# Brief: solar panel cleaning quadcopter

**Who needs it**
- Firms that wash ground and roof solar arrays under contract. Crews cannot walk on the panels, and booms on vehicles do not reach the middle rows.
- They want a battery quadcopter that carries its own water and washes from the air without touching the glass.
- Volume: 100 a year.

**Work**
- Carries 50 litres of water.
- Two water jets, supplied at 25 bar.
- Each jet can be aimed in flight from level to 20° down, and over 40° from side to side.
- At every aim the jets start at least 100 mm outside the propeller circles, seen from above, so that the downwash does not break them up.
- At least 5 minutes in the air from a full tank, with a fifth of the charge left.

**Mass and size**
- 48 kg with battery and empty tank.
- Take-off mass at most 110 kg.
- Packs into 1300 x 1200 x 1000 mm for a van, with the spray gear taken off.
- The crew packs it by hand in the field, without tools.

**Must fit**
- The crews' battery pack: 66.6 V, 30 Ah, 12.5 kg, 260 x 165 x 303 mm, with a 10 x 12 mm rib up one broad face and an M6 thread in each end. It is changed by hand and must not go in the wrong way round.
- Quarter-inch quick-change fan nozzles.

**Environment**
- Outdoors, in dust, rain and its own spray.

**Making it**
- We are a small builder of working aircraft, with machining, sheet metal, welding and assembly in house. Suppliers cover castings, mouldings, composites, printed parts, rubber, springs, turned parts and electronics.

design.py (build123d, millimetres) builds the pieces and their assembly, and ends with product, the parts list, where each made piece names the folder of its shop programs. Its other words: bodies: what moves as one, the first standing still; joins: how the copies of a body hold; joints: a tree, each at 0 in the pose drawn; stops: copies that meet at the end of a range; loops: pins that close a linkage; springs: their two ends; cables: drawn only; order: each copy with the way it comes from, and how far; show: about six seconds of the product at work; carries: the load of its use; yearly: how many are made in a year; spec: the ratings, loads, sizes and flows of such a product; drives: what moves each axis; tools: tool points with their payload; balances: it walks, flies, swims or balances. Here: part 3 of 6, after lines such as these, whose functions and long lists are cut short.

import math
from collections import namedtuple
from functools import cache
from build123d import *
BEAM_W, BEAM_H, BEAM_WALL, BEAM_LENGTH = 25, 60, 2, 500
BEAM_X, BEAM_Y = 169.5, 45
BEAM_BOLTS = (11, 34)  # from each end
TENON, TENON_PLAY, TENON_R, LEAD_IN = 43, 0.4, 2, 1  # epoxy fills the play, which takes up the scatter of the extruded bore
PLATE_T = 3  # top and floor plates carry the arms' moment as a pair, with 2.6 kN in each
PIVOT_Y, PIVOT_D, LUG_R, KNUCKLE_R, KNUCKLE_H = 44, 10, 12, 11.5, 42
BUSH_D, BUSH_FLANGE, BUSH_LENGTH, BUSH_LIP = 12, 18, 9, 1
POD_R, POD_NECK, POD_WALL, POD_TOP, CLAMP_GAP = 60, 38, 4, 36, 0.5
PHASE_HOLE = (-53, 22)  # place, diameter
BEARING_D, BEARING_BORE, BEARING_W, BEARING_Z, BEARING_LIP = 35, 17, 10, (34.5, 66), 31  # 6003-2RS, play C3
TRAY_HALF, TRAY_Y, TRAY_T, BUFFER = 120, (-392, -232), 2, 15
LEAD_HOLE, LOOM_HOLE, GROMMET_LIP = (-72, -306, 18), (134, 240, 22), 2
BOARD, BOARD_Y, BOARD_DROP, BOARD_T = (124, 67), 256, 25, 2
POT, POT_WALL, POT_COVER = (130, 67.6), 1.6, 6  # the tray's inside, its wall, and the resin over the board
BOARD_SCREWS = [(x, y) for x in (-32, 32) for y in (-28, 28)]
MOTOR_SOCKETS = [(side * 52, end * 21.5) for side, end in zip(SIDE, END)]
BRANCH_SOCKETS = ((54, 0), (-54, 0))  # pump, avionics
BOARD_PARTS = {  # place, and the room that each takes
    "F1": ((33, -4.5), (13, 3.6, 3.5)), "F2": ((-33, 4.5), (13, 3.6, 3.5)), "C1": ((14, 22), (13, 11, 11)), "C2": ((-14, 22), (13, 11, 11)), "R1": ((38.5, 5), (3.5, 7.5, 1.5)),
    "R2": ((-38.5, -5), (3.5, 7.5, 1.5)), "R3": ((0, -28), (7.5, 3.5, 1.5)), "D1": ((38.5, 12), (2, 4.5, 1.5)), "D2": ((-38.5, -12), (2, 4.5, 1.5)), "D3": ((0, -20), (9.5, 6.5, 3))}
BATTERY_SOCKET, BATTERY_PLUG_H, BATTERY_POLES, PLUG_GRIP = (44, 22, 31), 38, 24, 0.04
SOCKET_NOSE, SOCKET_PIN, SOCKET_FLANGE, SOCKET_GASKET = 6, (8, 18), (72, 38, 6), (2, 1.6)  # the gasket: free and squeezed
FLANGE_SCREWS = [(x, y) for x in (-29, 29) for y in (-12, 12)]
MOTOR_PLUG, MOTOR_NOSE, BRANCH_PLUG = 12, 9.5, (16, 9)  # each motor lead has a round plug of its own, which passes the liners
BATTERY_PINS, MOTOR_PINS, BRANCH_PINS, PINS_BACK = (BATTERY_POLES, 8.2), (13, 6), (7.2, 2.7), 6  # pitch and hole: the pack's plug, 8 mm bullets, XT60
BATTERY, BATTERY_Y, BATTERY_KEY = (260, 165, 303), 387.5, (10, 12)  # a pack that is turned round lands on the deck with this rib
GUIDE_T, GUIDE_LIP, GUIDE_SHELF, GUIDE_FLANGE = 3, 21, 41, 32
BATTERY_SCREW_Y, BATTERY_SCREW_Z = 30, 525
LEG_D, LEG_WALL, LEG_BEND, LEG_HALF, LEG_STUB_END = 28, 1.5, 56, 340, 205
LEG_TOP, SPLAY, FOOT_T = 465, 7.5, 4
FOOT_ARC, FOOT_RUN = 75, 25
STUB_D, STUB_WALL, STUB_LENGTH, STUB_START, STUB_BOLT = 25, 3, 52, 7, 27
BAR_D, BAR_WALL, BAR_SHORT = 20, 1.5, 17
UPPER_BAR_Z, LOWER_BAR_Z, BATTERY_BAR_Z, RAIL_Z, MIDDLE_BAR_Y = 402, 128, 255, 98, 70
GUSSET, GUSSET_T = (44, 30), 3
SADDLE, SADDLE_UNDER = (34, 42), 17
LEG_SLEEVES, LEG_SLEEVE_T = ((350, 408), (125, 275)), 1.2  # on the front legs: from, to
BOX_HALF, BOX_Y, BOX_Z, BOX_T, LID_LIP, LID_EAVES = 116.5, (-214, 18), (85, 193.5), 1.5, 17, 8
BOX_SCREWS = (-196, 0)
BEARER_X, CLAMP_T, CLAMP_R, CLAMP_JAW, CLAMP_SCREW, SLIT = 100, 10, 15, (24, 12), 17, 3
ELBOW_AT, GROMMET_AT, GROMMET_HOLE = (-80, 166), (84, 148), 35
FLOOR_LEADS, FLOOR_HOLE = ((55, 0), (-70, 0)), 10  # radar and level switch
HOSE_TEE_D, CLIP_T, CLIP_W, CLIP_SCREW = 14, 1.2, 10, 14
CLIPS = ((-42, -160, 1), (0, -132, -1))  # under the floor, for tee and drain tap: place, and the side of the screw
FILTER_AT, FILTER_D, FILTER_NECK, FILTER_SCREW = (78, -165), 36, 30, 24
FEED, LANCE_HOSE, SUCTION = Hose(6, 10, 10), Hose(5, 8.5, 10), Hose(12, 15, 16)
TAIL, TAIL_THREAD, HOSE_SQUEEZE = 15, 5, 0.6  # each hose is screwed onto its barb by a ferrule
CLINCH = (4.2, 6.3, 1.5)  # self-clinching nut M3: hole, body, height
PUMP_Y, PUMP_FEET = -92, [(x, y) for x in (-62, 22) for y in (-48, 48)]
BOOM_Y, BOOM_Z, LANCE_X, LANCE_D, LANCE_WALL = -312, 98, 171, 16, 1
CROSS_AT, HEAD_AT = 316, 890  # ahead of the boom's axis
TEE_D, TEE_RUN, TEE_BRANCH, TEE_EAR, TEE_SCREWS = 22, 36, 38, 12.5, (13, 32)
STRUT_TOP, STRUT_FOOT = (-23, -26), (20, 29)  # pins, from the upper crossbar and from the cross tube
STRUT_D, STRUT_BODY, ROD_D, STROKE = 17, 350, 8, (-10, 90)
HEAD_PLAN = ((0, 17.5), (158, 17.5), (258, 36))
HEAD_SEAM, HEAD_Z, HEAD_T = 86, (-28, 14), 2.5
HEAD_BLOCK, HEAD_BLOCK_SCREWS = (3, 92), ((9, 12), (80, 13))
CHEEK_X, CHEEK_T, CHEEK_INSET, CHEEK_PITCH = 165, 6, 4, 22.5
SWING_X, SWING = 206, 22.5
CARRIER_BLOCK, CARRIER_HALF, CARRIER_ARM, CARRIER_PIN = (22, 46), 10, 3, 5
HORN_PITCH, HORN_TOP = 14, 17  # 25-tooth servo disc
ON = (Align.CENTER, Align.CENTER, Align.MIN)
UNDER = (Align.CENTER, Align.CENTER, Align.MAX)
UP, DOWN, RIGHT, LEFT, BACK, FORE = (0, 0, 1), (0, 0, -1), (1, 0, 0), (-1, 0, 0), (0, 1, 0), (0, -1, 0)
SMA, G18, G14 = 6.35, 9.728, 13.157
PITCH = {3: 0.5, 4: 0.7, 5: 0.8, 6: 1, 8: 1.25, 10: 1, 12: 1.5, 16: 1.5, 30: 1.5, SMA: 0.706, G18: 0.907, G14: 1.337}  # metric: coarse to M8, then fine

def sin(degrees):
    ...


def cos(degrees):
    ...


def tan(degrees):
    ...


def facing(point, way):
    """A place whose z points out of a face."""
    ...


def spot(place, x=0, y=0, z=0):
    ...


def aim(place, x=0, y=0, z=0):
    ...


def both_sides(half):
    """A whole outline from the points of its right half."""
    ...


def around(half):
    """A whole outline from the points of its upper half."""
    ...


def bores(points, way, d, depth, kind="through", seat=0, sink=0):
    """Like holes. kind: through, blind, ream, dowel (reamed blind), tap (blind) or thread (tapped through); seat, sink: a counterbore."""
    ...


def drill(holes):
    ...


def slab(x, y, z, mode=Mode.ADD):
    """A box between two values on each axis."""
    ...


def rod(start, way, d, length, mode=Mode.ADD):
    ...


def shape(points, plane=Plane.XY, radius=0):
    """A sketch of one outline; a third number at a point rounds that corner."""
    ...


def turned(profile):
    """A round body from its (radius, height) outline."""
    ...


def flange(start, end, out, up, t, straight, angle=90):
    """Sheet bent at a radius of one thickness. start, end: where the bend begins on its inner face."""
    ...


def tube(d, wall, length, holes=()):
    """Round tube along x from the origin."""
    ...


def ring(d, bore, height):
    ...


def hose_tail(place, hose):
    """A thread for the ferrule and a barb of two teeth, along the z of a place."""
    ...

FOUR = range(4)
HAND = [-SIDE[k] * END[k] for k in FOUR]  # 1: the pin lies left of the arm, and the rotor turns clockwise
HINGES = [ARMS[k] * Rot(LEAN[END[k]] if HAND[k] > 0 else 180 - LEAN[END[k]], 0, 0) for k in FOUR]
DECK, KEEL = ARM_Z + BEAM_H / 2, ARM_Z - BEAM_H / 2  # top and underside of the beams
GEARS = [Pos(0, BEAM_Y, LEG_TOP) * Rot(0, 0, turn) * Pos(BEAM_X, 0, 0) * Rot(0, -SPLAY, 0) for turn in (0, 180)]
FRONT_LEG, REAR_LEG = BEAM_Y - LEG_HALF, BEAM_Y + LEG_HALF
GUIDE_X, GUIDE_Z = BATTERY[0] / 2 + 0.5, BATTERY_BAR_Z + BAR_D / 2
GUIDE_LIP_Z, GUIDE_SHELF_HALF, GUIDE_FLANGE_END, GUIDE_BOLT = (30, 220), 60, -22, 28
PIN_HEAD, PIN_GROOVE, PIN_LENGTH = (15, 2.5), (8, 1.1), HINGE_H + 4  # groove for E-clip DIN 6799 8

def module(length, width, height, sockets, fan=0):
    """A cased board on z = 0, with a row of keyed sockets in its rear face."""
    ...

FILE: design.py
def poles(at, pitch):
    """Plus and minus pin of a socket at the board's end. Minus lies on the key's chamfered side, as on every XT60."""
    side = math.copysign(1, at[0])
    return [(at[0] - side * PINS_BACK, at[1] + side * way * pitch / 2) for way in (-1, 1)]


BATTERY_POLE_X = (-BATTERY_POLES / 2, BATTERY_POLES / 2)  # plus, minus


def make_distribution_board():
    with BuildPart() as part:
        with BuildSketch():
            RectangleRounded(*BOARD, 3)
            with Locations(*BOARD_SCREWS):
                Circle(1.6, mode=Mode.SUBTRACT)
            with Locations(*[(x, 0) for x in BATTERY_POLE_X]):
                Circle(BATTERY_PINS[1] / 2, mode=Mode.SUBTRACT)
            for places, (pitch, hole) in ((MOTOR_SOCKETS, MOTOR_PINS), (BRANCH_SOCKETS, BRANCH_PINS)):
                with Locations(*[pin for place in places for pin in poles(place, pitch)]):
                    Circle(hole / 2, mode=Mode.SUBTRACT)
        extrude(amount=BOARD_T)
    return part.part


STANDOFF_FLATS, STANDOFF_STUD, STANDOFF_NECK = 5.5, 6, 0.75
STANDOFF_HOLE = bores([(0, 0, BOARD_DROP)], UP, 3, 6)


def make_board_standoff():
    """Its stud points down from z = 0."""
    with BuildPart() as part:
        Cylinder(0.59 * STANDOFF_FLATS, BOARD_DROP, align=ON)
        chamfer(part.edges().filter_by(GeomType.CIRCLE), 0.08 * STANDOFF_FLATS)
        with BuildSketch():
            RegularPolygon(STANDOFF_FLATS / 2, 6, major_radius=False, rotation=30)
        extrude(amount=BOARD_DROP, mode=Mode.INTERSECT)
        drill(STANDOFF_HOLE)
        rod((0, 0, 0), DOWN, 3 - 1.3 * PITCH[3], STANDOFF_NECK)
        rod((0, 0, -STANDOFF_NECK), DOWN, 3, STANDOFF_STUD - STANDOFF_NECK)
        chamfer(part.edges().group_by(Axis.Z)[0], 0.3)
    return part.part


def keyed(width, height):
    """The section of a plug that fits one way only."""
    return [(-width / 2, -height / 2), (width / 2 - 2.5, -height / 2), (width / 2, 2.5 - height / 2), (width / 2, height / 2 - 2.5), (width / 2 - 2.5, height / 2), (-width / 2, height / 2)]


SOCKET_X, PLUG_END = (-10, 2, 12), 30  # a socket's back, floor and mouth, and where the lead leaves its plug
MOTOR_SOCKET = (2 * MOTOR_PINS[0], MOTOR_PLUG + 2)
MOTOR_AXIS, BRANCH_AXIS = [POT_COVER + 0.5 + height / 2 for _, height in (MOTOR_SOCKET, BRANCH_PLUG)]


def socket_foot(width, mode=Mode.ADD):
    """It lifts the socket's mouth above the resin."""
    slab(SOCKET_X[:2], (1.5 - width / 2, width / 2 - 1.5), (0, POT_COVER + 0.5), mode)


def make_motor_socket():
    """Stands on the board, its mouth toward +x. Plus is a cup and minus a nose, so that the leads cannot be crossed."""
    (width, height), (back, floor, mouth), y = MOTOR_SOCKET, SOCKET_X, MOTOR_PINS[0] / 2
    with BuildPart() as part:
        socket_foot(width)
        slab((back, floor), (-width / 2, width / 2), (MOTOR_AXIS - height / 2, MOTOR_AXIS + height / 2))
        for at_y, d, mode in ((-y, MOTOR_PLUG, Mode.ADD), (-y, MOTOR_NOSE, Mode.SUBTRACT), (y, MOTOR_NOSE + PLUG_GRIP, Mode.ADD)):
            rod((floor, at_y, MOTOR_AXIS), RIGHT, d, mouth - floor, mode)
    return part.part


def make_motor_plug():
    _, floor, mouth = SOCKET_X
    with BuildPart() as part:
        rod((floor, 0, 0), RIGHT, MOTOR_NOSE + PLUG_GRIP, mouth - floor)
        rod((mouth, 0, 0), RIGHT, MOTOR_PLUG, PLUG_END - mouth)
        chamfer(part.edges().group_by(Axis.X)[0], 0.5)
    return part.part


def make_motor_return_plug():
    _, floor, mouth = SOCKET_X
    with BuildPart() as part:
        rod((floor, 0, 0), RIGHT, MOTOR_PLUG, PLUG_END - floor)
        rod((floor, 0, 0), RIGHT, MOTOR_NOSE, mouth - floor, Mode.SUBTRACT)
        chamfer(part.edges().group_by(Axis.X)[0], 0.4)
    return part.part


def branch_key(grow, mode):
    width, height = BRANCH_PLUG
    extrude(shape(keyed(width - 2 + grow, height - 2 + grow), Plane(origin=(SOCKET_X[1], 0, BRANCH_AXIS), x_dir=BACK, z_dir=RIGHT)), SOCKET_X[2] - SOCKET_X[1], mode=mode)


def branch_body(x):
    width, height = BRANCH_PLUG
    slab(x, (-width / 2, width / 2), (BRANCH_AXIS - height / 2, BRANCH_AXIS + height / 2))


def make_branch_socket():
    with BuildPart() as part:
        socket_foot(BRANCH_PLUG[0])
        branch_body(SOCKET_X[::2])
        branch_key(0, Mode.SUBTRACT)
    return part.part


def make_branch_plug():
    with BuildPart() as part:
        branch_body((SOCKET_X[2], PLUG_END))
        branch_key(PLUG_GRIP, Mode.ADD)
    return part.part


FLANGE_TOP = BOARD_DROP - SOCKET_GASKET[1]
FLANGE_TAPS = bores([(x, y, FLANGE_TOP) for x, y in FLANGE_SCREWS], UP, 4, SOCKET_FLANGE[2])


def battery_shell(height, mode=Mode.ADD):
    with BuildSketch() as outline:
        RectangleRounded(*BATTERY_SOCKET[:2], 5.5)
    extrude(outline.sketch, height, mode=mode)


def battery_nose(z, grow, mode):
    """The keyed nose with its two pins."""
    extrude(shape(keyed(BATTERY_SOCKET[0] - 6 + grow, BATTERY_SOCKET[1] - 6 + grow), Plane.XY.offset(z)), SOCKET_NOSE, mode=mode)
    for x in BATTERY_POLE_X:
        rod((x, 0, z), UP, SOCKET_PIN[0] + grow, SOCKET_PIN[1], mode)


def make_battery_socket():
    """Its flange is bolted under the deck and takes the plug's pull. The pins stand proud, so that no water stays on them."""
    with BuildPart() as part:
        battery_shell(BATTERY_SOCKET[2])
        with BuildSketch(Plane.XY.offset(FLANGE_TOP)):
            RectangleRounded(*SOCKET_FLANGE[:2], 6)
        extrude(amount=-SOCKET_FLANGE[2])
        battery_nose(BATTERY_SOCKET[2], PLUG_GRIP, Mode.ADD)
        drill(FLANGE_TAPS)
    return part.part


def make_battery_plug():
    with BuildPart() as part:
        battery_shell(BATTERY_PLUG_H)
        battery_nose(0, 0, Mode.SUBTRACT)
    return part.part


def make_socket_gasket():
    with BuildPart() as part:
        with BuildSketch():
            RectangleRounded(*SOCKET_FLANGE[:2], 6)
            with Locations(*FLANGE_SCREWS):
                Circle(2.1, mode=Mode.SUBTRACT)
        extrude(amount=SOCKET_GASKET[0])
        battery_shell(SOCKET_GASKET[0], Mode.SUBTRACT)
    return part.part


def pot(grow, mode=Mode.ADD):
    """The board's upper face lies on z = 0, and the standoffs' studs stand on the tray's floor."""
    with BuildSketch(Plane.XY.offset(POT_COVER)) as outline:
        RectangleRounded(POT[0] + 2 * grow, POT[1] + 2 * grow, 3 + grow)
    extrude(outline.sketch, -POT_COVER - STANDOFF_STUD - grow, mode=mode)


def make_board_tray():
    with BuildPart() as part:
        pot(POT_WALL)
        pot(0, Mode.SUBTRACT)
    return part.part


def make_board_potting():
    """Covers both sides of the board, with every pad and pin."""
    with BuildPart() as part:
        pot(0)
        with BuildSketch():
            RectangleRounded(*BOARD, 3)
        extrude(amount=-BOARD_T, mode=Mode.SUBTRACT)
        battery_shell(POT_COVER, Mode.SUBTRACT)
        for place, room in BOARD_PARTS.values():
            with Locations(place):
                Box(*room, align=ON, mode=Mode.SUBTRACT)
        for places, (width, _) in ((MOTOR_SOCKETS, MOTOR_SOCKET), (BRANCH_SOCKETS, BRANCH_PLUG)):
            with Locations(*outward(places)):
                socket_foot(width, Mode.SUBTRACT)
        for x, y in BOARD_SCREWS:
            rod((x, y, POT_COVER), DOWN, 1.2 * STANDOFF_FLATS, POT_COVER + STANDOFF_STUD, Mode.SUBTRACT)
    return part.part


def outward(points):
    """Sockets face the board's nearer end."""
    return [Pos(x, y, 0) * Rot(0, 0, 0 if x > 0 else 180) for x, y in points]


BATTERY_Z = GUIDE_Z + GUIDE_T
BATTERY_HOLES = [hole for way in (1, -1) for hole in bores([(way * GUIDE_X, BATTERY_SCREW_Y, BATTERY_SCREW_Z - BATTERY_Z)], (way, 0, 0), 6, 12)]


def make_battery():
    width, depth, height = BATTERY
    with BuildPart() as part:
        Box(*BATTERY, align=ON)
        fillet(part.edges().filter_by(Axis.Z), 10)
        chamfer(part.faces().sort_by(Axis.Z)[-1].edges() + part.faces().sort_by(Axis.Z)[0].edges(), 4)
        slab((-width / 2, width / 2), (-14, 10), (0, 5), Mode.SUBTRACT)  # between its feet
        with Locations((0, depth / 2, height / 2)):
            with GridLocations(24, 0, 8, 1):  # cooling grooves
                Box(10, 8, height - 70, mode=Mode.SUBTRACT)
        slab((-BATTERY_KEY[0] / 2, BATTERY_KEY[0] / 2), (depth / 2, depth / 2 + BATTERY_KEY[1]), (4, height - 4))
        handle = both_sides([(62, height), (80, height), (68, height + 30)])[1:-1] + [(-62, height), (-56, height + 18), (56, height + 18), (62, height)]
        extrude(shape(handle, Plane.XZ), 11, both=True)
        for hole in BATTERY_HOLES:
            rod(hole.place.position, aim(hole.place, z=-1), 20, 2)
        drill(BATTERY_HOLES)
    return part.part


# ---------------------------------------------------------------- Landing gear

LEG_H = (LEG_TOP - LEG_D / 2 - FOOT_T) / cos(SPLAY)
LEG_PATH = [(0, -LEG_STUB_END, 0), (0, -LEG_HALF, 0), (0, -LEG_HALF, -LEG_H), (0, LEG_HALF, -LEG_H), (0, LEG_HALF, 0), (0, LEG_STUB_END, 0)]
PLUMB = Vector(sin(SPLAY), 0, cos(SPLAY))  # upright, as the splayed side frame has it
LEG_HOLES = bores([Vector(0, end * (BEAM_LENGTH / 2 - at), 0) + PLUMB * (LEG_D / 2) for end in (-1, 1) for at in BEAM_BOLTS], PLUMB, 6.6, LEG_D)


def leg_x(z):
    return BEAM_X + (LEG_TOP - z) * tan(SPLAY)


def make_leg():
    with BuildPart() as part:
        with BuildLine() as path:
            FilletPolyline(*LEG_PATH, radius=LEG_BEND)
        with BuildSketch(Plane(origin=LEG_PATH[0], z_dir=FORE)):
            Circle(LEG_D / 2)
            Circle(LEG_D / 2 - LEG_WALL, mode=Mode.SUBTRACT)
        sweep(path=path.line)
        drill(LEG_HOLES)
    return part.part


def notch(x, way, d):
    """The end of a tube, cut to sit on another of diameter d."""
    rod(Vector(x, 0, 0) - Vector(way) * d, way, d, 2 * d, Mode.SUBTRACT)


WELD_GAP = 0.3
RAIL_HOLES = bores([(LEG_HALF, 0, -STUB_D / 2)], DOWN, 3, 3)  # vent for welding


def make_side_rail():
    with BuildPart() as part:
        with Locations((STUB_START, 0, 0)):
            add(tube(STUB_D, LEG_WALL, 2 * (LEG_HALF - STUB_START)))
        for x in (WELD_GAP, 2 * LEG_HALF - WELD_GAP):
            notch(x, UP, LEG_D)
        drill(RAIL_HOLES)
    return part.part


RAIL_STUB_BOLT = STUB_BOLT + leg_x(RAIL_Z) - leg_x(LOWER_BAR_Z)
STUB_BORE = BAR_D + 0.2


def stub_holes(bolt):
    """Both are cut after welding, with the side frame in one jig. The crossbar stops on the bore's shoulder."""
    return bores([(STUB_LENGTH, 0, 0)], RIGHT, STUB_BORE, STUB_LENGTH - bolt + STUB_BOLT - BAR_SHORT, "dowel") + bores([(bolt, -STUB_D / 2, 0)], FORE, 5.5, STUB_D)


def stub(way, d, bolt):
    with BuildPart() as part:
        with Locations((STUB_START, 0, 0)):
            add(tube(STUB_D, STUB_WALL, STUB_LENGTH - STUB_START))
        notch(0, way, d)
        drill(stub_holes(bolt))
        chamfer(part.faces().sort_by(Axis.X)[-1].inner_wires()[0].edges(), LEAD_IN)
    return part.part


def make_leg_stub():
    return stub(PLUMB, LEG_D, STUB_BOLT)


def make_rail_stub():
    return stub(UP, STUB_D, RAIL_STUB_BOLT)


def gusset_outline(way):
    """Above (1) or below (-1) the stub of the upper crossbar."""
    leg = lambda z: LEG_D / 2 / cos(SPLAY) + way * z * tan(SPLAY)
    root = STUB_D / 2
    corners = [(leg(root) + 4, root), (GUSSET[0], root), (GUSSET[0], root + 2), (leg(GUSSET[1]) + 2, GUSSET[1]), (leg(GUSSET[1]), GUSSET[1]), (leg(root + 4), root + 4)]
    return [(x, way * z) for x, z in corners]


def gusset(way):
    with BuildPart() as part:
        extrude(shape(gusset_outline(way)), GUSSET_T)
    return part.part


def make_upper_gusset():
    return gusset(1)


def make_lower_gusset():
    return gusset(-1)


def bar_half(z):
    return leg_x(z) - BAR_SHORT


def bar_holes(z):
    holes = bores([(bar_half(z) + way * (leg_x(z) - STUB_BOLT), -BAR_D / 2, 0) for way in (1, -1)], FORE, 5.5, BAR_D)
    if z == BATTERY_BAR_Z:
        holes += bores([(bar_half(z) + way * (GUIDE_X - GUIDE_BOLT), 0, BAR_D / 2) for way in (1, -1)], UP, 5.5, BAR_D)
    return holes


def crossbar(z):
    return tube(BAR_D, BAR_WALL, 2 * bar_half(z), bar_holes(z))


def make_upper_crossbar():
    return crossbar(UPPER_BAR_Z)


def make_lower_crossbar():
    return crossbar(LOWER_BAR_Z)


def make_battery_crossbar():
    return crossbar(BATTERY_BAR_Z)


SADDLE_TOP = KEEL - PLATE_T - LEG_TOP
SADDLE_HALF, SADDLE_BOLTS = SADDLE[0] / 2, [(0, way * (BEAM_BOLTS[1] - BEAM_BOLTS[0]) / 2) for way in (1, -1)]
SADDLE_HOLES = bores([(x, y, SADDLE_TOP) for x, y in SADDLE_BOLTS], UP, 6.6, SADDLE_TOP - LEG_D / 2 + 1)
SADDLE_CAP_HOLES = bores([(x, y, -SADDLE_UNDER) for x, y in SADDLE_BOLTS], DOWN, 6.6, SADDLE_UNDER - LEG_D / 2 + 1)


def saddle_half(outline, holes):
    """Saddle and cap stay apart, so that the bolts, which pass through the plugged leg, draw both onto it."""
    with BuildPart() as part:
        extrude(shape(both_sides(outline), Plane.XZ), SADDLE[1] / 2, both=True)
        rod((0, -SADDLE[1] / 2, 0), BACK, LEG_D, SADDLE[1], Mode.SUBTRACT)
        drill(holes)
    return part.part


def make_leg_saddle():
    return saddle_half([(SADDLE_HALF, CLAMP_GAP), (SADDLE_HALF, SADDLE_TOP)], SADDLE_HOLES)


def make_saddle_cap():
    return saddle_half([(SADDLE_HALF - 9, -SADDLE_UNDER), (SADDLE_HALF, 9 - SADDLE_UNDER), (SADDLE_HALF, -CLAMP_GAP)], SADDLE_CAP_HOLES)


LEG_PLUG = (LEG_D - 2 * LEG_WALL - 0.3, 2 * (BEAM_LENGTH / 2 - LEG_STUB_END) - sum(BEAM_BOLTS))
LEG_PLUG_HOLES = bores([(0, LEG_PLUG[0] / 2, along) for _, along in SADDLE_BOLTS], BACK, 6.6, LEG_PLUG[0])


def make_leg_plug():
    """Shuts the leg's end, and keeps the bolts from crushing it"""
    with BuildPart() as part:
        Cylinder(LEG_PLUG[0] / 2, LEG_PLUG[1])
        chamfer(part.edges().filter_by(GeomType.CIRCLE), LEAD_IN)
        drill(LEG_PLUG_HOLES)
    return part.part


def make_foot():
    """A half shell on the outside of the leg's bend; its origin is the bend's centre."""
    with BuildPart() as part:
        with BuildSketch(Plane.XZ) as section:
            with Locations((0, -LEG_BEND)):
                Circle(LEG_D / 2 + FOOT_T)
                Circle(LEG_D / 2 + 0.05, mode=Mode.SUBTRACT)
                Rectangle(2 * LEG_D, LEG_D, align=(Align.CENTER, Align.MIN), mode=Mode.SUBTRACT)
        revolve(section.sketch, Axis((0, 0, 0), LEFT), FOOT_ARC)
        extrude(section.sketch, FOOT_RUN, dir=BACK)
    return part.part


def leg_sleeve(low, high):
    """A slit sleeve; the slit faces -x, where it clears the stub."""
    with BuildPart() as part:
        add(ring(LEG_D + 2 * LEG_SLEEVE_T, LEG_D + 0.1, high - low))
        slab((-LEG_D, -5), (-LEG_D, LEG_D), (0, high - low), Mode.SUBTRACT)
    return part.part


def make_upper_leg_sleeve():
    return leg_sleeve(*LEG_SLEEVES[0])


def make_lower_leg_sleeve():
    return leg_sleeve(*LEG_SLEEVES[1])


# ---------------------------------------------------------------- Pump box

def clamp_holes(y, z):
    pinch = bores([(0, y + CLAMP_SCREW, z + CLAMP_JAW[1])], UP, 4.5, CLAMP_JAW[1] - SLIT / 2)
    return pinch + bores([(0, y + CLAMP_SCREW, z - SLIT / 2)], UP, 4, 9, "tap") + bores([(CLAMP_T / 2, y, z)], RIGHT, BAR_D, CLAMP_T, "ream")


def clamp_slit(y, z):
    slab((-CLAMP_T, CLAMP_T), (y, y + CLAMP_JAW[0] + 1), (z - SLIT / 2, z + SLIT / 2), Mode.SUBTRACT)


BEARER_CLAMPS = ((FRONT_LEG, LOWER_BAR_Z), (MIDDLE_BAR_Y, RAIL_Z))
BEARER_HOLES = [hole for at in BEARER_CLAMPS for hole in clamp_holes(*at)] + bores([(0, y, BOX_Z[0]) for y in BOX_SCREWS], UP, 4, 9, "tap")


def make_box_bearer():
    (y0, z0), (y1, z1), top = *BEARER_CLAMPS, BOX_Z[0]
    jaw, high = CLAMP_JAW
    outline = [(y0 - CLAMP_R, z0 + high + 3, 12), (y0 - CLAMP_R, z0 - CLAMP_R, 12), (y0 + 34, top - 14, 20), (y1 + jaw, top - 14, 10), (y1 + jaw, z1 + high),
               (y1 + 10, z1 + high, 6), (y1 + 6, z1 + CLAMP_R, 6), (y1 - CLAMP_R, z1 + CLAMP_R, 12), (y1 - CLAMP_R, top, 6), (y0 + 42, top, 12),
               (y0 + jaw, z0 - 22, 8), (y0 + jaw, z0 + high), (y0 + 10, z0 + high, 6), (y0 + 6, z0 + high + 3, 6)]
    with BuildPart() as part:
        extrude(shape(outline, Plane.YZ), CLAMP_T / 2, both=True)
        for at in BEARER_CLAMPS:
            clamp_slit(*at)
        drill(BEARER_HOLES)
    return part.part


def pan(grow, height, way, eaves=0):
    """Sheet with its walls bent up (1) or down (-1), the inner face of its floor on z = 0. With eaves it has no rear wall."""
    x, y = BOX_HALF + grow - 2 * BOX_T, (BOX_Y[1] - BOX_Y[0]) / 2 + grow - 2 * BOX_T
    with BuildPart() as part:
        slab((-x, x), (-y, y + eaves), (-way * BOX_T, 0))
        for side in (1, -1):
            flange((side * x, -y, 0), (side * x, y, 0), (side, 0, 0), (0, 0, way), BOX_T, height - 2 * BOX_T)
        for side in (-1,) if eaves else (1, -1):
            flange((-x, side * y, 0), (x, side * y, 0), (0, side, 0), (0, 0, way), BOX_T, height - 2 * BOX_T)
    return part.part


BOX_MID, BOX_FLOOR, BOX_H = sum(BOX_Y) / 2, BOX_Z[0] + BOX_T, BOX_Z[1] - BOX_Z[0]
BOX_FRONT, LID_GROW, LID_SCREW_DROP = BOX_Y[0] - BOX_MID, BOX_T + 0.1, 9
LID_SCREWS = [(side, y) for side in (1, -1) for y in (-80, 80)]
CLIP_SCREWS = [(x, y + way * CLIP_SCREW) for x, y, way in CLIPS]
FILTER_SCREWS = [(FILTER_AT[0], FILTER_AT[1] + way * FILTER_SCREW) for way in (1, -1)]

BOX_HOLES = [
    *bores([(side * BEARER_X, y - BOX_MID, 0) for side in (1, -1) for y in BOX_SCREWS] + [(x, PUMP_Y + y - BOX_MID, 0) for x, y in PUMP_FEET], UP, 4.5, BOX_T),
    *bores([(ELBOW_AT[0], BOX_FRONT, ELBOW_AT[1] - BOX_FLOOR)], FORE, 13.5, BOX_T),
    *bores([(GROMMET_AT[0], BOX_FRONT, GROMMET_AT[1] - BOX_FLOOR)], FORE, GROMMET_HOLE, BOX_T),
    *bores([(x, y - BOX_MID, 0) for x, y in CLIP_SCREWS + FILTER_SCREWS], UP, 4.5, BOX_T),
    *bores([(FILTER_AT[0], FILTER_AT[1] - BOX_MID, 0)], UP, FILTER_NECK + 0.5, BOX_T),
    *bores([(x, y - BOX_MID, 0) for x, y in FLOOR_LEADS], UP, FLOOR_HOLE, BOX_T),
    *bores([(x, 98, 0) for x in (-52, 73)] + [(x, -98, 0) for x in range(-55, 36, 15)], UP, FLOOR_HOLE, BOX_T),  # air and drains
    *[hole for side, y in LID_SCREWS for hole in bores([(side * BOX_HALF, y, BOX_H - BOX_T - LID_SCREW_DROP)], (side, 0, 0), CLINCH[0], BOX_T)],
]
LID_HOLES = [hole for side, y in LID_SCREWS for hole in bores([(side * (BOX_HALF + LID_GROW), y, -LID_SCREW_DROP)], (side, 0, 0), 3.4, BOX_T)]


def make_pump_box():
    with BuildPart() as part:
        add(pan(0, BOX_H - 1, 1))
        drill(BOX_HOLES)
    return part.part


def make_pump_lid():
    """It slides out forward under the tank."""
    with BuildPart() as part:
        add(pan(LID_GROW, LID_LIP, -1, LID_EAVES))
        drill(LID_HOLES)
    return part.part


PUMP_AXIS, PUMP_FOOT_T, PUMP_INLET_Z, PUMP_TERMINALS = 42, 4, 26, (8, 46, 50)
PUMP_OUTLET = facing((ELBOW_AT[0], -44, ELBOW_AT[1] - BOX_FLOOR - BUFFER), FORE)  # in line with the elbow
PUMP_INLET = facing((-66, FILTER_AT[1] - PUMP_Y, PUMP_INLET_Z), RIGHT)  # in line with the flow meter


def make_pump():
    """Three-plunger pump with its motor's stator, on its foot plate. Its inside is"""
    with BuildPart() as part:
        slab((-72, 32), (-57, 57), (0, PUMP_FOOT_T))
        slab((-58, 30), (-38, 38), (PUMP_FOOT_T, 78))  # crankcase
        fillet(part.edges().filter_by(Axis.X).group_by(Axis.Z)[-1], 16)
        slab((-96, -58), (-40, 40), (16, 73))  # head
        for y in (-25, 0, 25):
            rod((-78, y, 73), UP, 19, 6)  # valve caps
            rod((-96, y, 40), LEFT, 19, 7)
        rod(PUMP_OUTLET.position, BACK, 14, 4)
        hose_tail(PUMP_OUTLET, FEED)
        rod(spot(PUMP_INLET, z=-10) + Vector(0, -10, 0), BACK, 19, 44)
        rod(PUMP_INLET.position, LEFT, 18, 10)
        hose_tail(PUMP_INLET, SUCTION)
        x, y, z = PUMP_TERMINALS
        slab((x - 8, x + 8), (38, y), (z - 6, z + 6))  # the phases go from here through the stator's foot, inside the bell
        rod((-78, 40, 44), BACK, 24, 26)  # bypass valve
        rod((30, 0, PUMP_AXIS), RIGHT, 50, 10)
        rod((40, 0, PUMP_AXIS), RIGHT, 68, 40)  # stator
        rod((20, 0, PUMP_AXIS), RIGHT, 12.1, 70, Mode.SUBTRACT)
        drill(bores([(x, y, PUMP_FOOT_T) for x, y in PUMP_FEET], UP, 4.5, PUMP_FOOT_T))
    return part.part


def make_pump_rotor():
    """Along z from the end of its shaft."""
    with BuildPart() as part:
        turned([(0, 0), (6, 0), (6, 64), (35, 64), (35, 18), (39, 18), (39, 66), (36, 69), (0, 69)])
        with Locations((0, 0, 69)):
            with PolarLocations(22, 6):
                Cylinder(6, 5, align=UNDER, mode=Mode.SUBTRACT)
    return part.part


DRIVER, DRIVER_SOCKETS, DRIVER_PLUG_H = (80, 34, 22), 3, 10
DRIVER_PITCH = (DRIVER[0] - 10) / DRIVER_SOCKETS


def make_pump_driver():
    return module(*DRIVER, DRIVER_SOCKETS)


def make_driver_plug():
    """It stands on the socket's mouth."""
    with BuildPart() as part:
        Box(DRIVER_PITCH - 2 + PLUG_GRIP, 6 + PLUG_GRIP, 4, align=UNDER)
        Box(DRIVER_PITCH - 1, 10, DRIVER_PLUG_H, align=ON)
    return part.part


FILTER_INLET, FILTER_OUTLET = facing((0, -20, GROMMET_AT[1] - BOX_FLOOR), FORE), facing((-24, 0, BUFFER + PUMP_INLET_Z), LEFT)
FILTER_TAPS = [*bores([(0, way * FILTER_SCREW, 0) for way in (1, -1)], DOWN, 4, 8), *bores([FILTER_OUTLET.position], LEFT, SUCTION.thread, 9)]
FILTER_THREAD, BOWL_H, METER_LENGTH = 10, 26, 34


def make_suction_filter():
    """Stands on the box's floor, with its neck through it. The screen inside is"""
    with BuildPart() as part:
        rod((0, 0, 0), UP, FILTER_D, FILTER_INLET.position.Z + 12)
        rod((0, 0, 0), DOWN, FILTER_NECK, FILTER_THREAD)
        with BuildSketch():
            SlotCenterToCenter(2 * FILTER_SCREW, 11, rotation=90)
        extrude(amount=10)
        for port in (FILTER_INLET, FILTER_OUTLET):
            rod(port.position, aim(port, z=-1), SUCTION.thread + 5, 12)
            rod(port.position, aim(port, z=-1), SUCTION.bore - 1.4, 16, Mode.SUBTRACT)
        hose_tail(FILTER_INLET, SUCTION)
        rod((0, 0, -FILTER_THREAD), UP, FILTER_NECK - 6, FILTER_INLET.position.Z + FILTER_THREAD + 9, Mode.SUBTRACT)
        drill(FILTER_TAPS)
    return part.part


BOWL_THREAD = bores([(0, 0, 0)], UP, FILTER_NECK, FILTER_THREAD - BOX_T - 0.5)


def make_filter_bowl():
    """It is unscrewed by hand from under the box, and brings the screen with it."""
    with BuildPart() as part:
        Cylinder(FILTER_D / 2 - 1.5, BOWL_H, align=UNDER)
        with PolarLocations(FILTER_D / 2, 12):
            Cylinder(2, BOWL_H, align=UNDER, mode=Mode.SUBTRACT)
        drill(BOWL_THREAD + bores([(0, 0, 0)], UP, FILTER_NECK - 4, BOWL_H - 2))
    return part.part


METER_TAIL = Pos(0, 0, METER_LENGTH)


def make_flow_meter():
    """Along z from the filter's outlet, into which it is screwed."""
    with BuildPart() as part:
        Box(28, 28, METER_LENGTH, align=ON)
        rod((0, 0, 0), DOWN, SUCTION.thread, 8)
        Hole(SUCTION.bore / 2 - 0.7)
        hose_tail(METER_TAIL, SUCTION)
    return part.part


def make_terrain_radar():
    return module(80, 60, 16, 1)


def grommet(hole, t, lip=GROMMET_LIP):
    r = hole / 2
    with BuildPart() as part:
        turned([(r - lip, 2), (r + lip, 2), (r + lip, 0), (r, 0), (r, -t), (r + lip, -t), (r + lip, -t - 2), (r - lip, -t - 2)])
    return part.part


def make_grommet():
    return grommet(GROMMET_HOLE, BOX_T, 3.5)


def make_floor_grommet():
    return grommet(FLOOR_HOLE, BOX_T, 1.5)


def make_lead_grommet():
    return grommet(LEAD_HOLE[2], PLATE_T)


def make_loom_grommet():
    return grommet(LOOM_HOLE[2], PLATE_T)


def make_phase_grommet():
    return grommet(PHASE_HOLE[1], POD_WALL, 1.5)


def hexagon(start, way, flats, length, mode=Mode.ADD):
    with BuildSketch(Plane(origin=start, z_dir=way)) as sketch:
        RegularPolygon(flats / 2, 6, major_radius=False)
    extrude(sketch.sketch, length, mode=mode)


ELBOW_TAILS = [facing((0, 0, -10), DOWN), facing((0, -10, 17), FORE)]


def make_outlet_elbow():
    """Through the wall along -z; the hose leaves along -y."""
    with BuildPart() as part:
        hexagon((0, 0, 0), UP, 19, 7)
        rod((0, 0, -10), UP, G14, 10)
        rod((0, 0, 7), UP, 17, 19)
        rod((0, 0, 17), FORE, 14, 10)
        rod((0, 0, 17), FORE, FEED.bore, 10, Mode.SUBTRACT)
        rod((0, 0, -10), UP, 6.5, 32, Mode.SUBTRACT)
        for tail in ELBOW_TAILS:
            hose_tail(tail, FEED)
    return part.part


def ferrule(hose):
    flats = hose.thread + 3
    with BuildPart() as part:
        hexagon((0, 0, 0), UP, flats, TAIL_THREAD + 1)
        rod((0, 0, 0), UP, min(flats - 0.4, hose.d + 3), TAIL)
        drill(bores([(0, 0, 0)], DOWN, hose.d - HOSE_SQUEEZE, TAIL, seat=hose.thread, sink=TAIL_THREAD + 1))
    return part.part


def make_elbow_nut():
    with BuildPart() as part:
        hexagon((0, 0, 0), UP, 17, 5)
        Hole(G14 / 2)
    return part.part


TEE_SHANK = 22  # the clip grips it between inlet and branch
TEE_TAILS = [(facing((-TEE_SHANK, 0, 0), LEFT), FEED), (facing((9, 0, 0), RIGHT), LANCE_HOSE), (facing((0, -9, 0), FORE), LANCE_HOSE)]


def make_hose_tee():
    with BuildPart() as part:
        for d, mode in ((HOSE_TEE_D, Mode.ADD), (FEED.bore, Mode.SUBTRACT)):
            rod((-TEE_SHANK, 0, 0), RIGHT, d, TEE_SHANK + 9, mode)
            rod((0, 0, 0), FORE, d - 1, 9, mode)
        for tail in TEE_TAILS:
            hose_tail(*tail)
    return part.part


TAP_TAIL = facing((10, 0, 0), RIGHT)


def make_drain_tap():
    """A small ball valve, shut; its handle is one with the body"""
    with BuildPart() as part:
        rod(TAP_TAIL.position, LEFT, HOSE_TEE_D, 36)
        rod((-15, 0, 0), DOWN, 8, 10)
        slab((-17, -13), (-8, 8), (-16, -10))
        hose_tail(TAP_TAIL, FEED)
        for x, way, depth in ((10, LEFT, 21), (-26, RIGHT, 7)):
            rod((x, 0, 0), way, FEED.bore, depth, Mode.SUBTRACT)
    return part.part


def make_tee_clip():
    """Its lower leg lies on z = 0, and the screw stands toward +x."""
    r = HOSE_TEE_D / 2 + CLIP_T
    with BuildPart() as part:
        rod((0, -CLIP_W / 2, r), BACK, 2 * r, CLIP_W)
        slab((0, CLIP_SCREW + CLIP_W / 2), (-CLIP_W / 2, CLIP_W / 2), (0, 2 * CLIP_T))
        fillet(part.edges().filter_by(Axis.Z).group_by(Axis.X)[-1], 4)
        rod((0, -CLIP_W / 2, r), BACK, HOSE_TEE_D, CLIP_W, Mode.SUBTRACT)
        rod((CLIP_SCREW, 0, 0), UP, 4.4, 2 * CLIP_T, Mode.SUBTRACT)
    return part.part


# ---------------------------------------------------------------- Boom

BOOM_FROM_BAR = (BOOM_Y - FRONT_LEG, BOOM_Z - LOWER_BAR_Z)
BOOM_BUSH = (18, 24, 12)  # seat, flange, length
HANGER_HOLES = clamp_holes(0, 0) + bores([(CLAMP_T / 2, *BOOM_FROM_BAR)], RIGHT, BOOM_BUSH[0], CLAMP_T, "ream")


def make_boom_hanger():
    (y, z), (jaw, high) = BOOM_FROM_BAR, CLAMP_JAW
    outline = [(jaw, -high - 4), (jaw, high), (10, high, 6), (6, CLAMP_R, 6), (-11, CLAMP_R, 13), (y - 14, z + 3, 14), (y - 14, z - 14, 12), (y + 10, z - 14, 11), (8, -high - 4, 6)]
    with BuildPart() as part:
        extrude(shape(outline, Plane.YZ), CLAMP_T / 2, both=True)
        clamp_slit(0, 0)
        drill(HANGER_HOLES)
    return part.part


BOOM_TUBE_HALF = LANCE_X - TEE_D / 2 + 1
LANCE_TAIL = TEE_RUN / 2
LANCE_LENGTH = LANCE_TAIL + HEAD_AT + HEAD_BLOCK[1]


def make_boom_tube():
    return tube(LANCE_D, LANCE_WALL, 2 * BOOM_TUBE_HALF)


def make_lance():
    return tube(LANCE_D, LANCE_WALL, LANCE_LENGTH)


TEE_JAW = 5.5
TEE_HOLES = bores([(x, way * TEE_EAR, TEE_JAW) for x in TEE_SCREWS for way in (1, -1)], UP, 3.4, 2 * TEE_JAW)


def make_boom_tee():
    """The lance runs along y. Two screws draw the slit shut on the lance, and two on the cross tube."""
    with BuildPart() as part:
        rod((0, -TEE_RUN / 2, 0), BACK, TEE_D, TEE_RUN)
        rod((0, 0, 0), RIGHT, TEE_D - 1, TEE_BRANCH)
        rod((TEE_SCREWS[1] - 4, 0, 0), RIGHT, TEE_D + 1, 8)
        for x, y, _ in [hole.place.position for hole in TEE_HOLES]:
            rod((x, y, -TEE_JAW - 2.5), UP, 9.5, 2 * TEE_JAW + 4)
            rod((x, y, TEE_JAW), UP, 6.4, 6, Mode.SUBTRACT)
            hexagon((x, y, -TEE_JAW), DOWN, NUT[3][0] + 0.3, 6, Mode.SUBTRACT)
        rod((0, -TEE_RUN / 2, 0), BACK, LANCE_D, TEE_RUN, Mode.SUBTRACT)
        rod((LANCE_X - BOOM_TUBE_HALF, 0, 0), RIGHT, LANCE_D, TEE_BRANCH, Mode.SUBTRACT)
        slab((0, TEE_BRANCH), (-TEE_RUN, TEE_RUN), (-0.6, 0.6), Mode.SUBTRACT)
        drill(TEE_HOLES)
    return part.part


EYE_W, STRUT_PIN, LUG_W, ROD_PIN, CLEVIS_HALF = 10, 5, 6, 4, 8.5


def strut_clamp(d, width, pin, pin_d, lugs):
    """A slit collar along x with lugs for the strut's pin; the pinch screw stands behind or before it, away from the lugs."""
    way, ear = -math.copysign(1, pin[0]), d / 2 + 5
    with BuildPart() as part:
        rod((-width / 2, 0, 0), RIGHT, d + 7, width)
        slab((-6.5, 6.5), (0, way * (ear + 6)), (-9, 6))
        for x0, x1 in lugs:
            with BuildSketch(Plane.YZ.offset(x0)):
                SlotCenterPoint((pin[0] / 2, pin[1] / 2), pin, 3 * pin_d + 1)
            extrude(amount=x1 - x0)
        rod((-width / 2, 0, 0), RIGHT, d, width, Mode.SUBTRACT)
        slab((-width, width), (0, way * (ear + 7)), (-0.75, 0.75), Mode.SUBTRACT)
        rod((0, way * ear, -6), UP, 4.5, 12, Mode.SUBTRACT)
        rod((0, way * ear, 6), UP, 8.4, 10, Mode.SUBTRACT)
        hexagon((0, way * ear, -6), DOWN, NUT[4][0] + 0.3, 10, Mode.SUBTRACT)
        rod((-width, *pin), RIGHT, pin_d + 0.2, 2 * width, Mode.SUBTRACT)
    return part.part


FORK_HALF = 11


def make_strut_fork():
    return strut_clamp(BAR_D, 2 * FORK_HALF + 4, STRUT_TOP, STRUT_PIN, [(-FORK_HALF, -EYE_W / 2 - 0.3), (EYE_W / 2 + 0.3, FORK_HALF)])


def make_strut_lug():
    return strut_clamp(LANCE_D, 30, STRUT_FOOT, ROD_PIN, [(-LUG_W / 2, LUG_W / 2)])


STRUT_HEAD = Vector(0, FRONT_LEG + STRUT_TOP[0], UPPER_BAR_Z + STRUT_TOP[1])
STRUT_TOE = Vector(0, BOOM_Y - CROSS_AT + STRUT_FOOT[0], BOOM_Z + STRUT_FOOT[1])
STRUT_LENGTH = (STRUT_TOE - STRUT_HEAD).length
STRUT = Location(Plane(origin=STRUT_HEAD, x_dir=RIGHT, z_dir=STRUT_TOE - STRUT_HEAD))


def make_push_rod_body():
    """Along z from its upper pin."""
    with BuildPart() as part:
        with BuildSketch(Plane.YZ):
            with Locations((0, 7)):
                SlotCenterToCenter(14, 12, rotation=90)
        extrude(amount=EYE_W / 2, both=True)
        turned([(0, 14), (STRUT_D / 2 - 2, 14), (STRUT_D / 2, 17), (STRUT_D / 2, STRUT_BODY - 10), (STRUT_D / 2 - 2, STRUT_BODY), (0, STRUT_BODY)])
        rod((0, 0, STRUT_BODY - 170), UP, ROD_D + 0.1, 170, Mode.SUBTRACT)
        rod((-EYE_W, 0, 0), RIGHT, STRUT_PIN + 0.1, 2 * EYE_W, Mode.SUBTRACT)
    return part.part


def make_push_rod():
    """Along z up to the pin in its clevis."""
    with BuildPart() as part:
        rod((0, 0, -12), DOWN, ROD_D, STRUT_LENGTH - STRUT_BODY + 128)
        slab((-CLEVIS_HALF, CLEVIS_HALF), (-5, 5), (-14, 6))
        chamfer(part.edges().filter_by(Axis.X).group_by(Axis.Z)[-1], 3)
        slab((-LUG_W / 2 - 0.3, LUG_W / 2 + 0.3), (-5, 5), (-9, 6), Mode.SUBTRACT)
        rod((-CLEVIS_HALF, 0, 0), RIGHT, ROD_PIN + 0.1, 2 * CLEVIS_HALF, Mode.SUBTRACT)
    return part.part


# ---------------------------------------------------------------- Nozzle head

HEAD_GAP, HEAD_HALF = HEAD_Z[1] - HEAD_Z[0], HEAD_PLAN[0][1]
FLARE = math.degrees(math.atan2(HEAD_PLAN[2][1] - HEAD_HALF, HEAD_PLAN[2][0] - HEAD_PLAN[1][0]))
CHEEKS = [Pos(CHEEK_X, way * (HEAD_HALF + (CHEEK_X - HEAD_PLAN[1][0]) * tan(FLARE) - CHEEK_INSET), 0) * Rot(0, 0, way * FLARE) for way in (1, -1)]
CHEEK_TOP_HOLES = bores([(k * CHEEK_PITCH, 0, HEAD_Z[1]) for k in FOUR], UP, 3, 8, "tap")
CHEEK_FLOOR_HOLES = bores([(k * CHEEK_PITCH, 0, HEAD_Z[0]) for k in (0, 3)], DOWN, 3, 8, "tap")
BLOCK_TOP_HOLES = bores([(x, way * y, HEAD_Z[1]) for x, y in HEAD_BLOCK_SCREWS for way in (1, -1)], UP, 3, 7, "tap")
BLOCK_FLOOR_HOLES = bores([(x, way * y, HEAD_Z[0]) for x, y in HEAD_BLOCK_SCREWS for way in (1, -1)], DOWN, 3, 7, "tap")
HEAD_BLOCK_HOLES = BLOCK_TOP_HOLES + BLOCK_FLOOR_HOLES + bores([(HEAD_BLOCK[1], 0, 0)], RIGHT, LANCE_D + 0.1, HEAD_BLOCK[1] - HEAD_BLOCK[0])
SERVO_CASE, SERVO_AXIS, SERVO_EARS, SERVO_HOLES = (40.4, 20, 10, 26.7), 10.1, (54.5, 2.5), (49.5, 10)  # standard servo: length, width, above and below its ears
SERVO_MID = SERVO_CASE[0] / 2 - SERVO_AXIS
SERVO_SCREWS = [(SERVO_MID + x * SERVO_HOLES[0] / 2, y * SERVO_HOLES[1] / 2) for x in (-1, 1) for y in (-1, 1)]
HEAD_FRONT = [(HEAD_PLAN[1][0], HEAD_HALF, 30), (*HEAD_PLAN[2], 14)]


def cheek_screws(holes):
    return [cheek * hole.place for cheek in CHEEKS for hole in holes]


def head_plate(outline, screws, window=False):
    with BuildPart() as part:
        extrude(shape(outline), HEAD_T)
        drill(bores([(x, y, HEAD_T) for x, y, *_ in screws], UP, 3.4, HEAD_T))
        if window:
            with BuildSketch():
                with Locations((SWING_X + SERVO_MID, 0)):
                    Rectangle(SERVO_CASE[0] + 0.5, SERVO_CASE[1] + 0.5)
                with Locations((HEAD_PLAN[1][0] - 18, 0)):  # the servo's lead
                    Circle(4, mode=Mode.ADD)
            extrude(amount=HEAD_T, mode=Mode.SUBTRACT)
    return part.part


def make_head_front_plate():
    return head_plate(around([(HEAD_SEAM + 0.3, HEAD_HALF), *HEAD_FRONT]), [place.position for place in cheek_screws(CHEEK_TOP_HOLES)])


def make_head_rear_plate():
    """The same plate, turned over, serves the other head."""
    outline = [(0, -HEAD_HALF, 5), (HEAD_SEAM, -HEAD_HALF), (HEAD_SEAM, HEAD_HALF), (0, HEAD_HALF, 13)]
    return head_plate(outline, [hole.place.position for hole in BLOCK_TOP_HOLES[1:]])


def make_head_floor_plate():
    screws = [place.position for place in cheek_screws(CHEEK_FLOOR_HOLES)] + [hole.place.position for hole in BLOCK_FLOOR_HOLES] + [(SWING_X + x, y) for x, y in SERVO_SCREWS]
    return head_plate(around([(0, HEAD_HALF, 6), *HEAD_FRONT]), screws, window=True)


def make_head_block():
    x0, x1 = HEAD_BLOCK
    with BuildPart() as part:
        extrude(shape(around([(x0, HEAD_HALF - 0.5, 7), (x1, HEAD_HALF - 0.5)]), Plane.XY.offset(HEAD_Z[0])), HEAD_GAP)
        extrude(shape(around([(x0 + 12, HEAD_HALF - 3), (x1 - 18, HEAD_HALF - 3)]), Plane.XY.offset(HEAD_Z[0]), 6.5), HEAD_GAP, mode=Mode.SUBTRACT)
        drill(HEAD_BLOCK_HOLES)
    return part.part


CHEEK_ENDS = (-4, 3 * CHEEK_PITCH + 4)


def make_head_cheek():
    with BuildPart() as part:
        slab(CHEEK_ENDS, (-CHEEK_T / 2, CHEEK_T / 2), HEAD_Z)
        drill(CHEEK_TOP_HOLES + CHEEK_FLOOR_HOLES)
    return part.part


SERVO_SPLINE, SERVO_TOP = 5.9, 15.4


def make_servo_case():
    """The underside of its ears lies on z = 0."""
    length, width, above, below = SERVO_CASE
    with BuildPart() as part:
        slab((-SERVO_AXIS, length - SERVO_AXIS), (-width / 2, width / 2), (-below, above))
        fillet(part.edges().filter_by(Axis.Z), 2)
        slab((SERVO_MID - SERVO_EARS[0] / 2, SERVO_MID + SERVO_EARS[0] / 2), (-width / 2 + 1, width / 2 - 1), (0, SERVO_EARS[1]))
        rod((0, 0, above), UP, 13, 1.6)
        rod((0, 0, above - 6), UP, SERVO_SPLINE + 0.1, 10, Mode.SUBTRACT)
        drill(bores([(x, y, SERVO_EARS[1]) for x, y in SERVO_SCREWS], UP, 3.4, SERVO_EARS[1]))
    return part.part


HORN_HOLES = bores([(0, way * HORN_PITCH / 2, HORN_TOP) for way in (1, -1)], UP, 3, 4.5)


def make_servo_output():
    """The shaft with its metal disc horn."""
    with BuildPart() as part:
        rod((0, 0, SERVO_CASE[2] - 6), UP, SERVO_SPLINE, SERVO_TOP - SERVO_CASE[2] + 6)
        rod((0, 0, HORN_TOP - 4.5), UP, 20, 4.5)
        drill(HORN_HOLES)
    return part.part


CARRIER_Z = HEAD_Z[0] + HORN_TOP
CARRIER_SCREW_SEATS = bores([(0, way * HORN_PITCH / 2, CARRIER_Z) for way in (1, -1)], DOWN, 3.4, CARRIER_ARM)
NOZZLE_CARRIER_HOLES = [
    *CARRIER_SCREW_SEATS,
    *bores([(CARRIER_BLOCK[1], 0, 0)], RIGHT, 6, CARRIER_BLOCK[1] - CARRIER_BLOCK[0]),
    *bores([(CARRIER_BLOCK[1], 0, 0)], RIGHT, G14, 10, "tap"),
    *bores([(CARRIER_BLOCK[0], 0, 0)], LEFT, G18, 7, "tap"),
]
PIVOT_BUSH, PIVOT_PIN_H = (16, 2.5), 2.6


def make_nozzle_carrier():
    """A fork round the end of the hose: one arm lies on the servo's horn, the other's pin runs in the bush."""
    x0, x1 = CARRIER_BLOCK
    with BuildPart() as part:
        slab((x0, x1), (-CARRIER_HALF, CARRIER_HALF), (CARRIER_Z, -CARRIER_Z))
        slab((-5, x0), (-CARRIER_HALF, CARRIER_HALF), (CARRIER_Z, CARRIER_Z + CARRIER_ARM))
        slab((-5, x0), (-4, 4), (-CARRIER_Z - CARRIER_ARM, -CARRIER_Z))
        rod((0, 0, -CARRIER_Z), UP, CARRIER_PIN - 0.06, PIVOT_PIN_H)
        drill(NOZZLE_CARRIER_HOLES)
    return part.part


def make_pivot_bush():
    return ring(PIVOT_BUSH[0], CARRIER_PIN, PIVOT_BUSH[1])


NOZZLE_TAIL = Pos(0, 0, 4)


def make_hose_tail():
    with BuildPart() as part:
        rod((0, 0, -6), UP, G18, 6)
        hexagon((0, 0, 0), UP, 13, 4)
        Hole(2.2)
        hose_tail(NOZZLE_TAIL, LANCE_HOSE)
    return part.part


def make_quick_coupler():
    """Quarter-inch pressure washer coupler, G1/4."""
    with BuildPart() as part:
        hexagon((0, 0, 0), UP, 18, 7)
        turned([(3, -9), (G14 / 2, -9), (G14 / 2, 0), (8, 0), (8, 10), (11, 10), (11, 14), (10.3, 15), (10.3, 25), (11, 26), (11, 30), (9, 31), (9, 34), (5.9, 34), (5.9, 16), (3, 16)])
    return part.part


def make_nozzle():
    """Quarter-inch quick plug with its collar, from the coupler's floor."""
    with BuildPart() as part:
        turned([(2.5, 0), (5.9, 0), (5.9, 19), (9.5, 19), (9.5, 33), (7.5, 33), (7.5, 29), (0.9, 29), (0.9, 26), (2.5, 23)])
    return part.part


# ---------------------------------------------------------------- Standard parts

SOCKET_HEAD = {3: (5.5, 2.5), 4: (7, 3), 5: (8.5, 4), 6: (10, 5)}  # ISO 4762: head, key
BUTTON_HEAD = {3: (5.7, 1.65, 2), 4: (7.6, 2.2, 2.5), 5: (9.5, 2.75, 3), 6: (10.5, 3.3, 4), 8: (14, 4.4, 5)}  # ISO 7380: head, height, key
NUT = {3: (5.5, 2.4, 4), 4: (7, 3.2, 5), 5: (8, 4.7, 6.2), 6: (10, 5.2, 7)}  # ISO 10511: flats, thread, height


def key_socket(top, key, depth):
    with BuildSketch(Plane.XY.offset(top)) as sketch:
        RegularPolygon(key / 2, 6, major_radius=False)
    extrude(sketch.sketch, -depth, mode=Mode.SUBTRACT)


@cache
def cap_screw(d, length):
    head, key = SOCKET_HEAD[d]
    with BuildPart() as part:
        turned([(0, -length), (d / 2 - 0.4, -length), (d / 2, 0.4 - length), (d / 2, 0), (head / 2, 0), (head / 2, d * 0.9), (head * 0.45, d), (0, d)])
        key_socket(d, key, d * 0.55)
    return part.part


@cache
def button_screw(d, length):
    head, height, key = BUTTON_HEAD[d]
    with BuildPart() as part:
        with BuildSketch(Plane.XZ):
            with BuildLine():
                Polyline((key * 0.6, height), (0, height), (0, -length), (d / 2 - 0.4, -length), (d / 2, 0.4 - length), (d / 2, 0), (head / 2, 0), (head / 2, height * 0.15))
                RadiusArc((head / 2, height * 0.15), (key * 0.6, height), -head * 0.6)
            make_face()
        revolve(axis=Axis.Z)
        key_socket(height, key, height * 0.6)
    return part.part


@cache
def tapping_screw(length):
    with BuildPart() as part:
        turned([(0, -length), (0.3, -length), (1.45, 2.3 - length), (1.45, 0), (2.75, 0), (2.75, 1.4), (1.8, 2.4), (0, 2.4)])
        with Locations((0, 0, 2.4)):
            for turn in (0, 90):
                Box(3, 0.7, 1.2, rotation=(0, 0, turn), align=UNDER, mode=Mode.SUBTRACT)
    return part.part


@cache
def lock_nut(d):
    flats, thread, height = NUT[d]
    with BuildPart() as part:
        hexagon((0, 0, 0), UP, flats, thread)
        Cylinder(flats * 0.45, height, align=ON)
        Hole(d / 2)
    return part.part


def make_board_nut():
    with BuildPart() as part:
        hexagon((0, 0, 0), UP, *NUT[3][:2])
        Hole(1.5)
    return part.part


def make_lid_nut():
    hole, body, height = CLINCH
    with BuildPart() as part:
        turned([(1.5, height), (body / 2, height), (body / 2, 0), (hole / 2, 0), (hole / 2, -0.9), (1.5, -0.9)])
    return part.part


def make_thumb_screw():
    with BuildPart() as part:
        turned([(0, -12), (3, -12), (3, 0), (6, 0), (6, 10), (12, 10), (12, 15), (0, 15)])
    return part.part


def dowel(d, length):
    with BuildPart() as part:
        Cylinder(d / 2, length, align=ON)
        chamfer(part.edges().filter_by(GeomType.CIRCLE), d / 10)
    return part.part


def make_pin_clip():
    with BuildPart() as part:
        add(ring(16, PIN_GROOVE[0], 1))
        slab((0, 9), (-3.3, 3.3), (0, 1), Mode.SUBTRACT)
    return part.part


def flanged_bush(bore, d, flange_d, length):
    """Its flange stands on z = 0, and its bevel leads it into a fork. It is sold oversize, and takes its bore from the seat."""
    with BuildPart() as part:
        turned([(bore / 2, BUSH_LIP), (flange_d / 2 - 1, BUSH_LIP), (flange_d / 2, 0.3), (flange_d / 2, 0), (d / 2, 0), (d / 2, BUSH_LIP - length), (bore / 2, BUSH_LIP - length)])
    return part.part


def make_hinge_bush():
    return flanged_bush(PIVOT_D + 0.03, BUSH_D + 0.05, BUSH_FLANGE, BUSH_LENGTH)


def make_boom_bush():
    return flanged_bush(LANCE_D + 0.08, BOOM_BUSH[0] + 0.08, *BOOM_BUSH[1:])


def make_bearing_inner():
    return ring(22.8, BEARING_BORE, BEARING_W)


def make_bearing_outer():
    return ring(BEARING_D, 23, BEARING_W)


# ---------------------------------------------------------------- Where each copy stands


def each(frames, *places):
    return [frame * place for frame in frames for place in places or [Pos()]]


def at(points, z, way=UP):
    return [facing((x, y, z), way) for x, y, *_ in points]


def on_front_legs(z):
    return [gear * Pos(0, way * LEG_HALF, (z - LEG_TOP) / cos(SPLAY)) for gear, way in zip(GEARS, (-1, 1))]


FLIP = Rot(180, 0, 0)
UPRIGHT = [HINGES[k] * Pos(0, PIVOT_Y, 0) * (Pos() if HAND[k] > 0 else FLIP) for k in FOUR]  # the fold's axis, z up
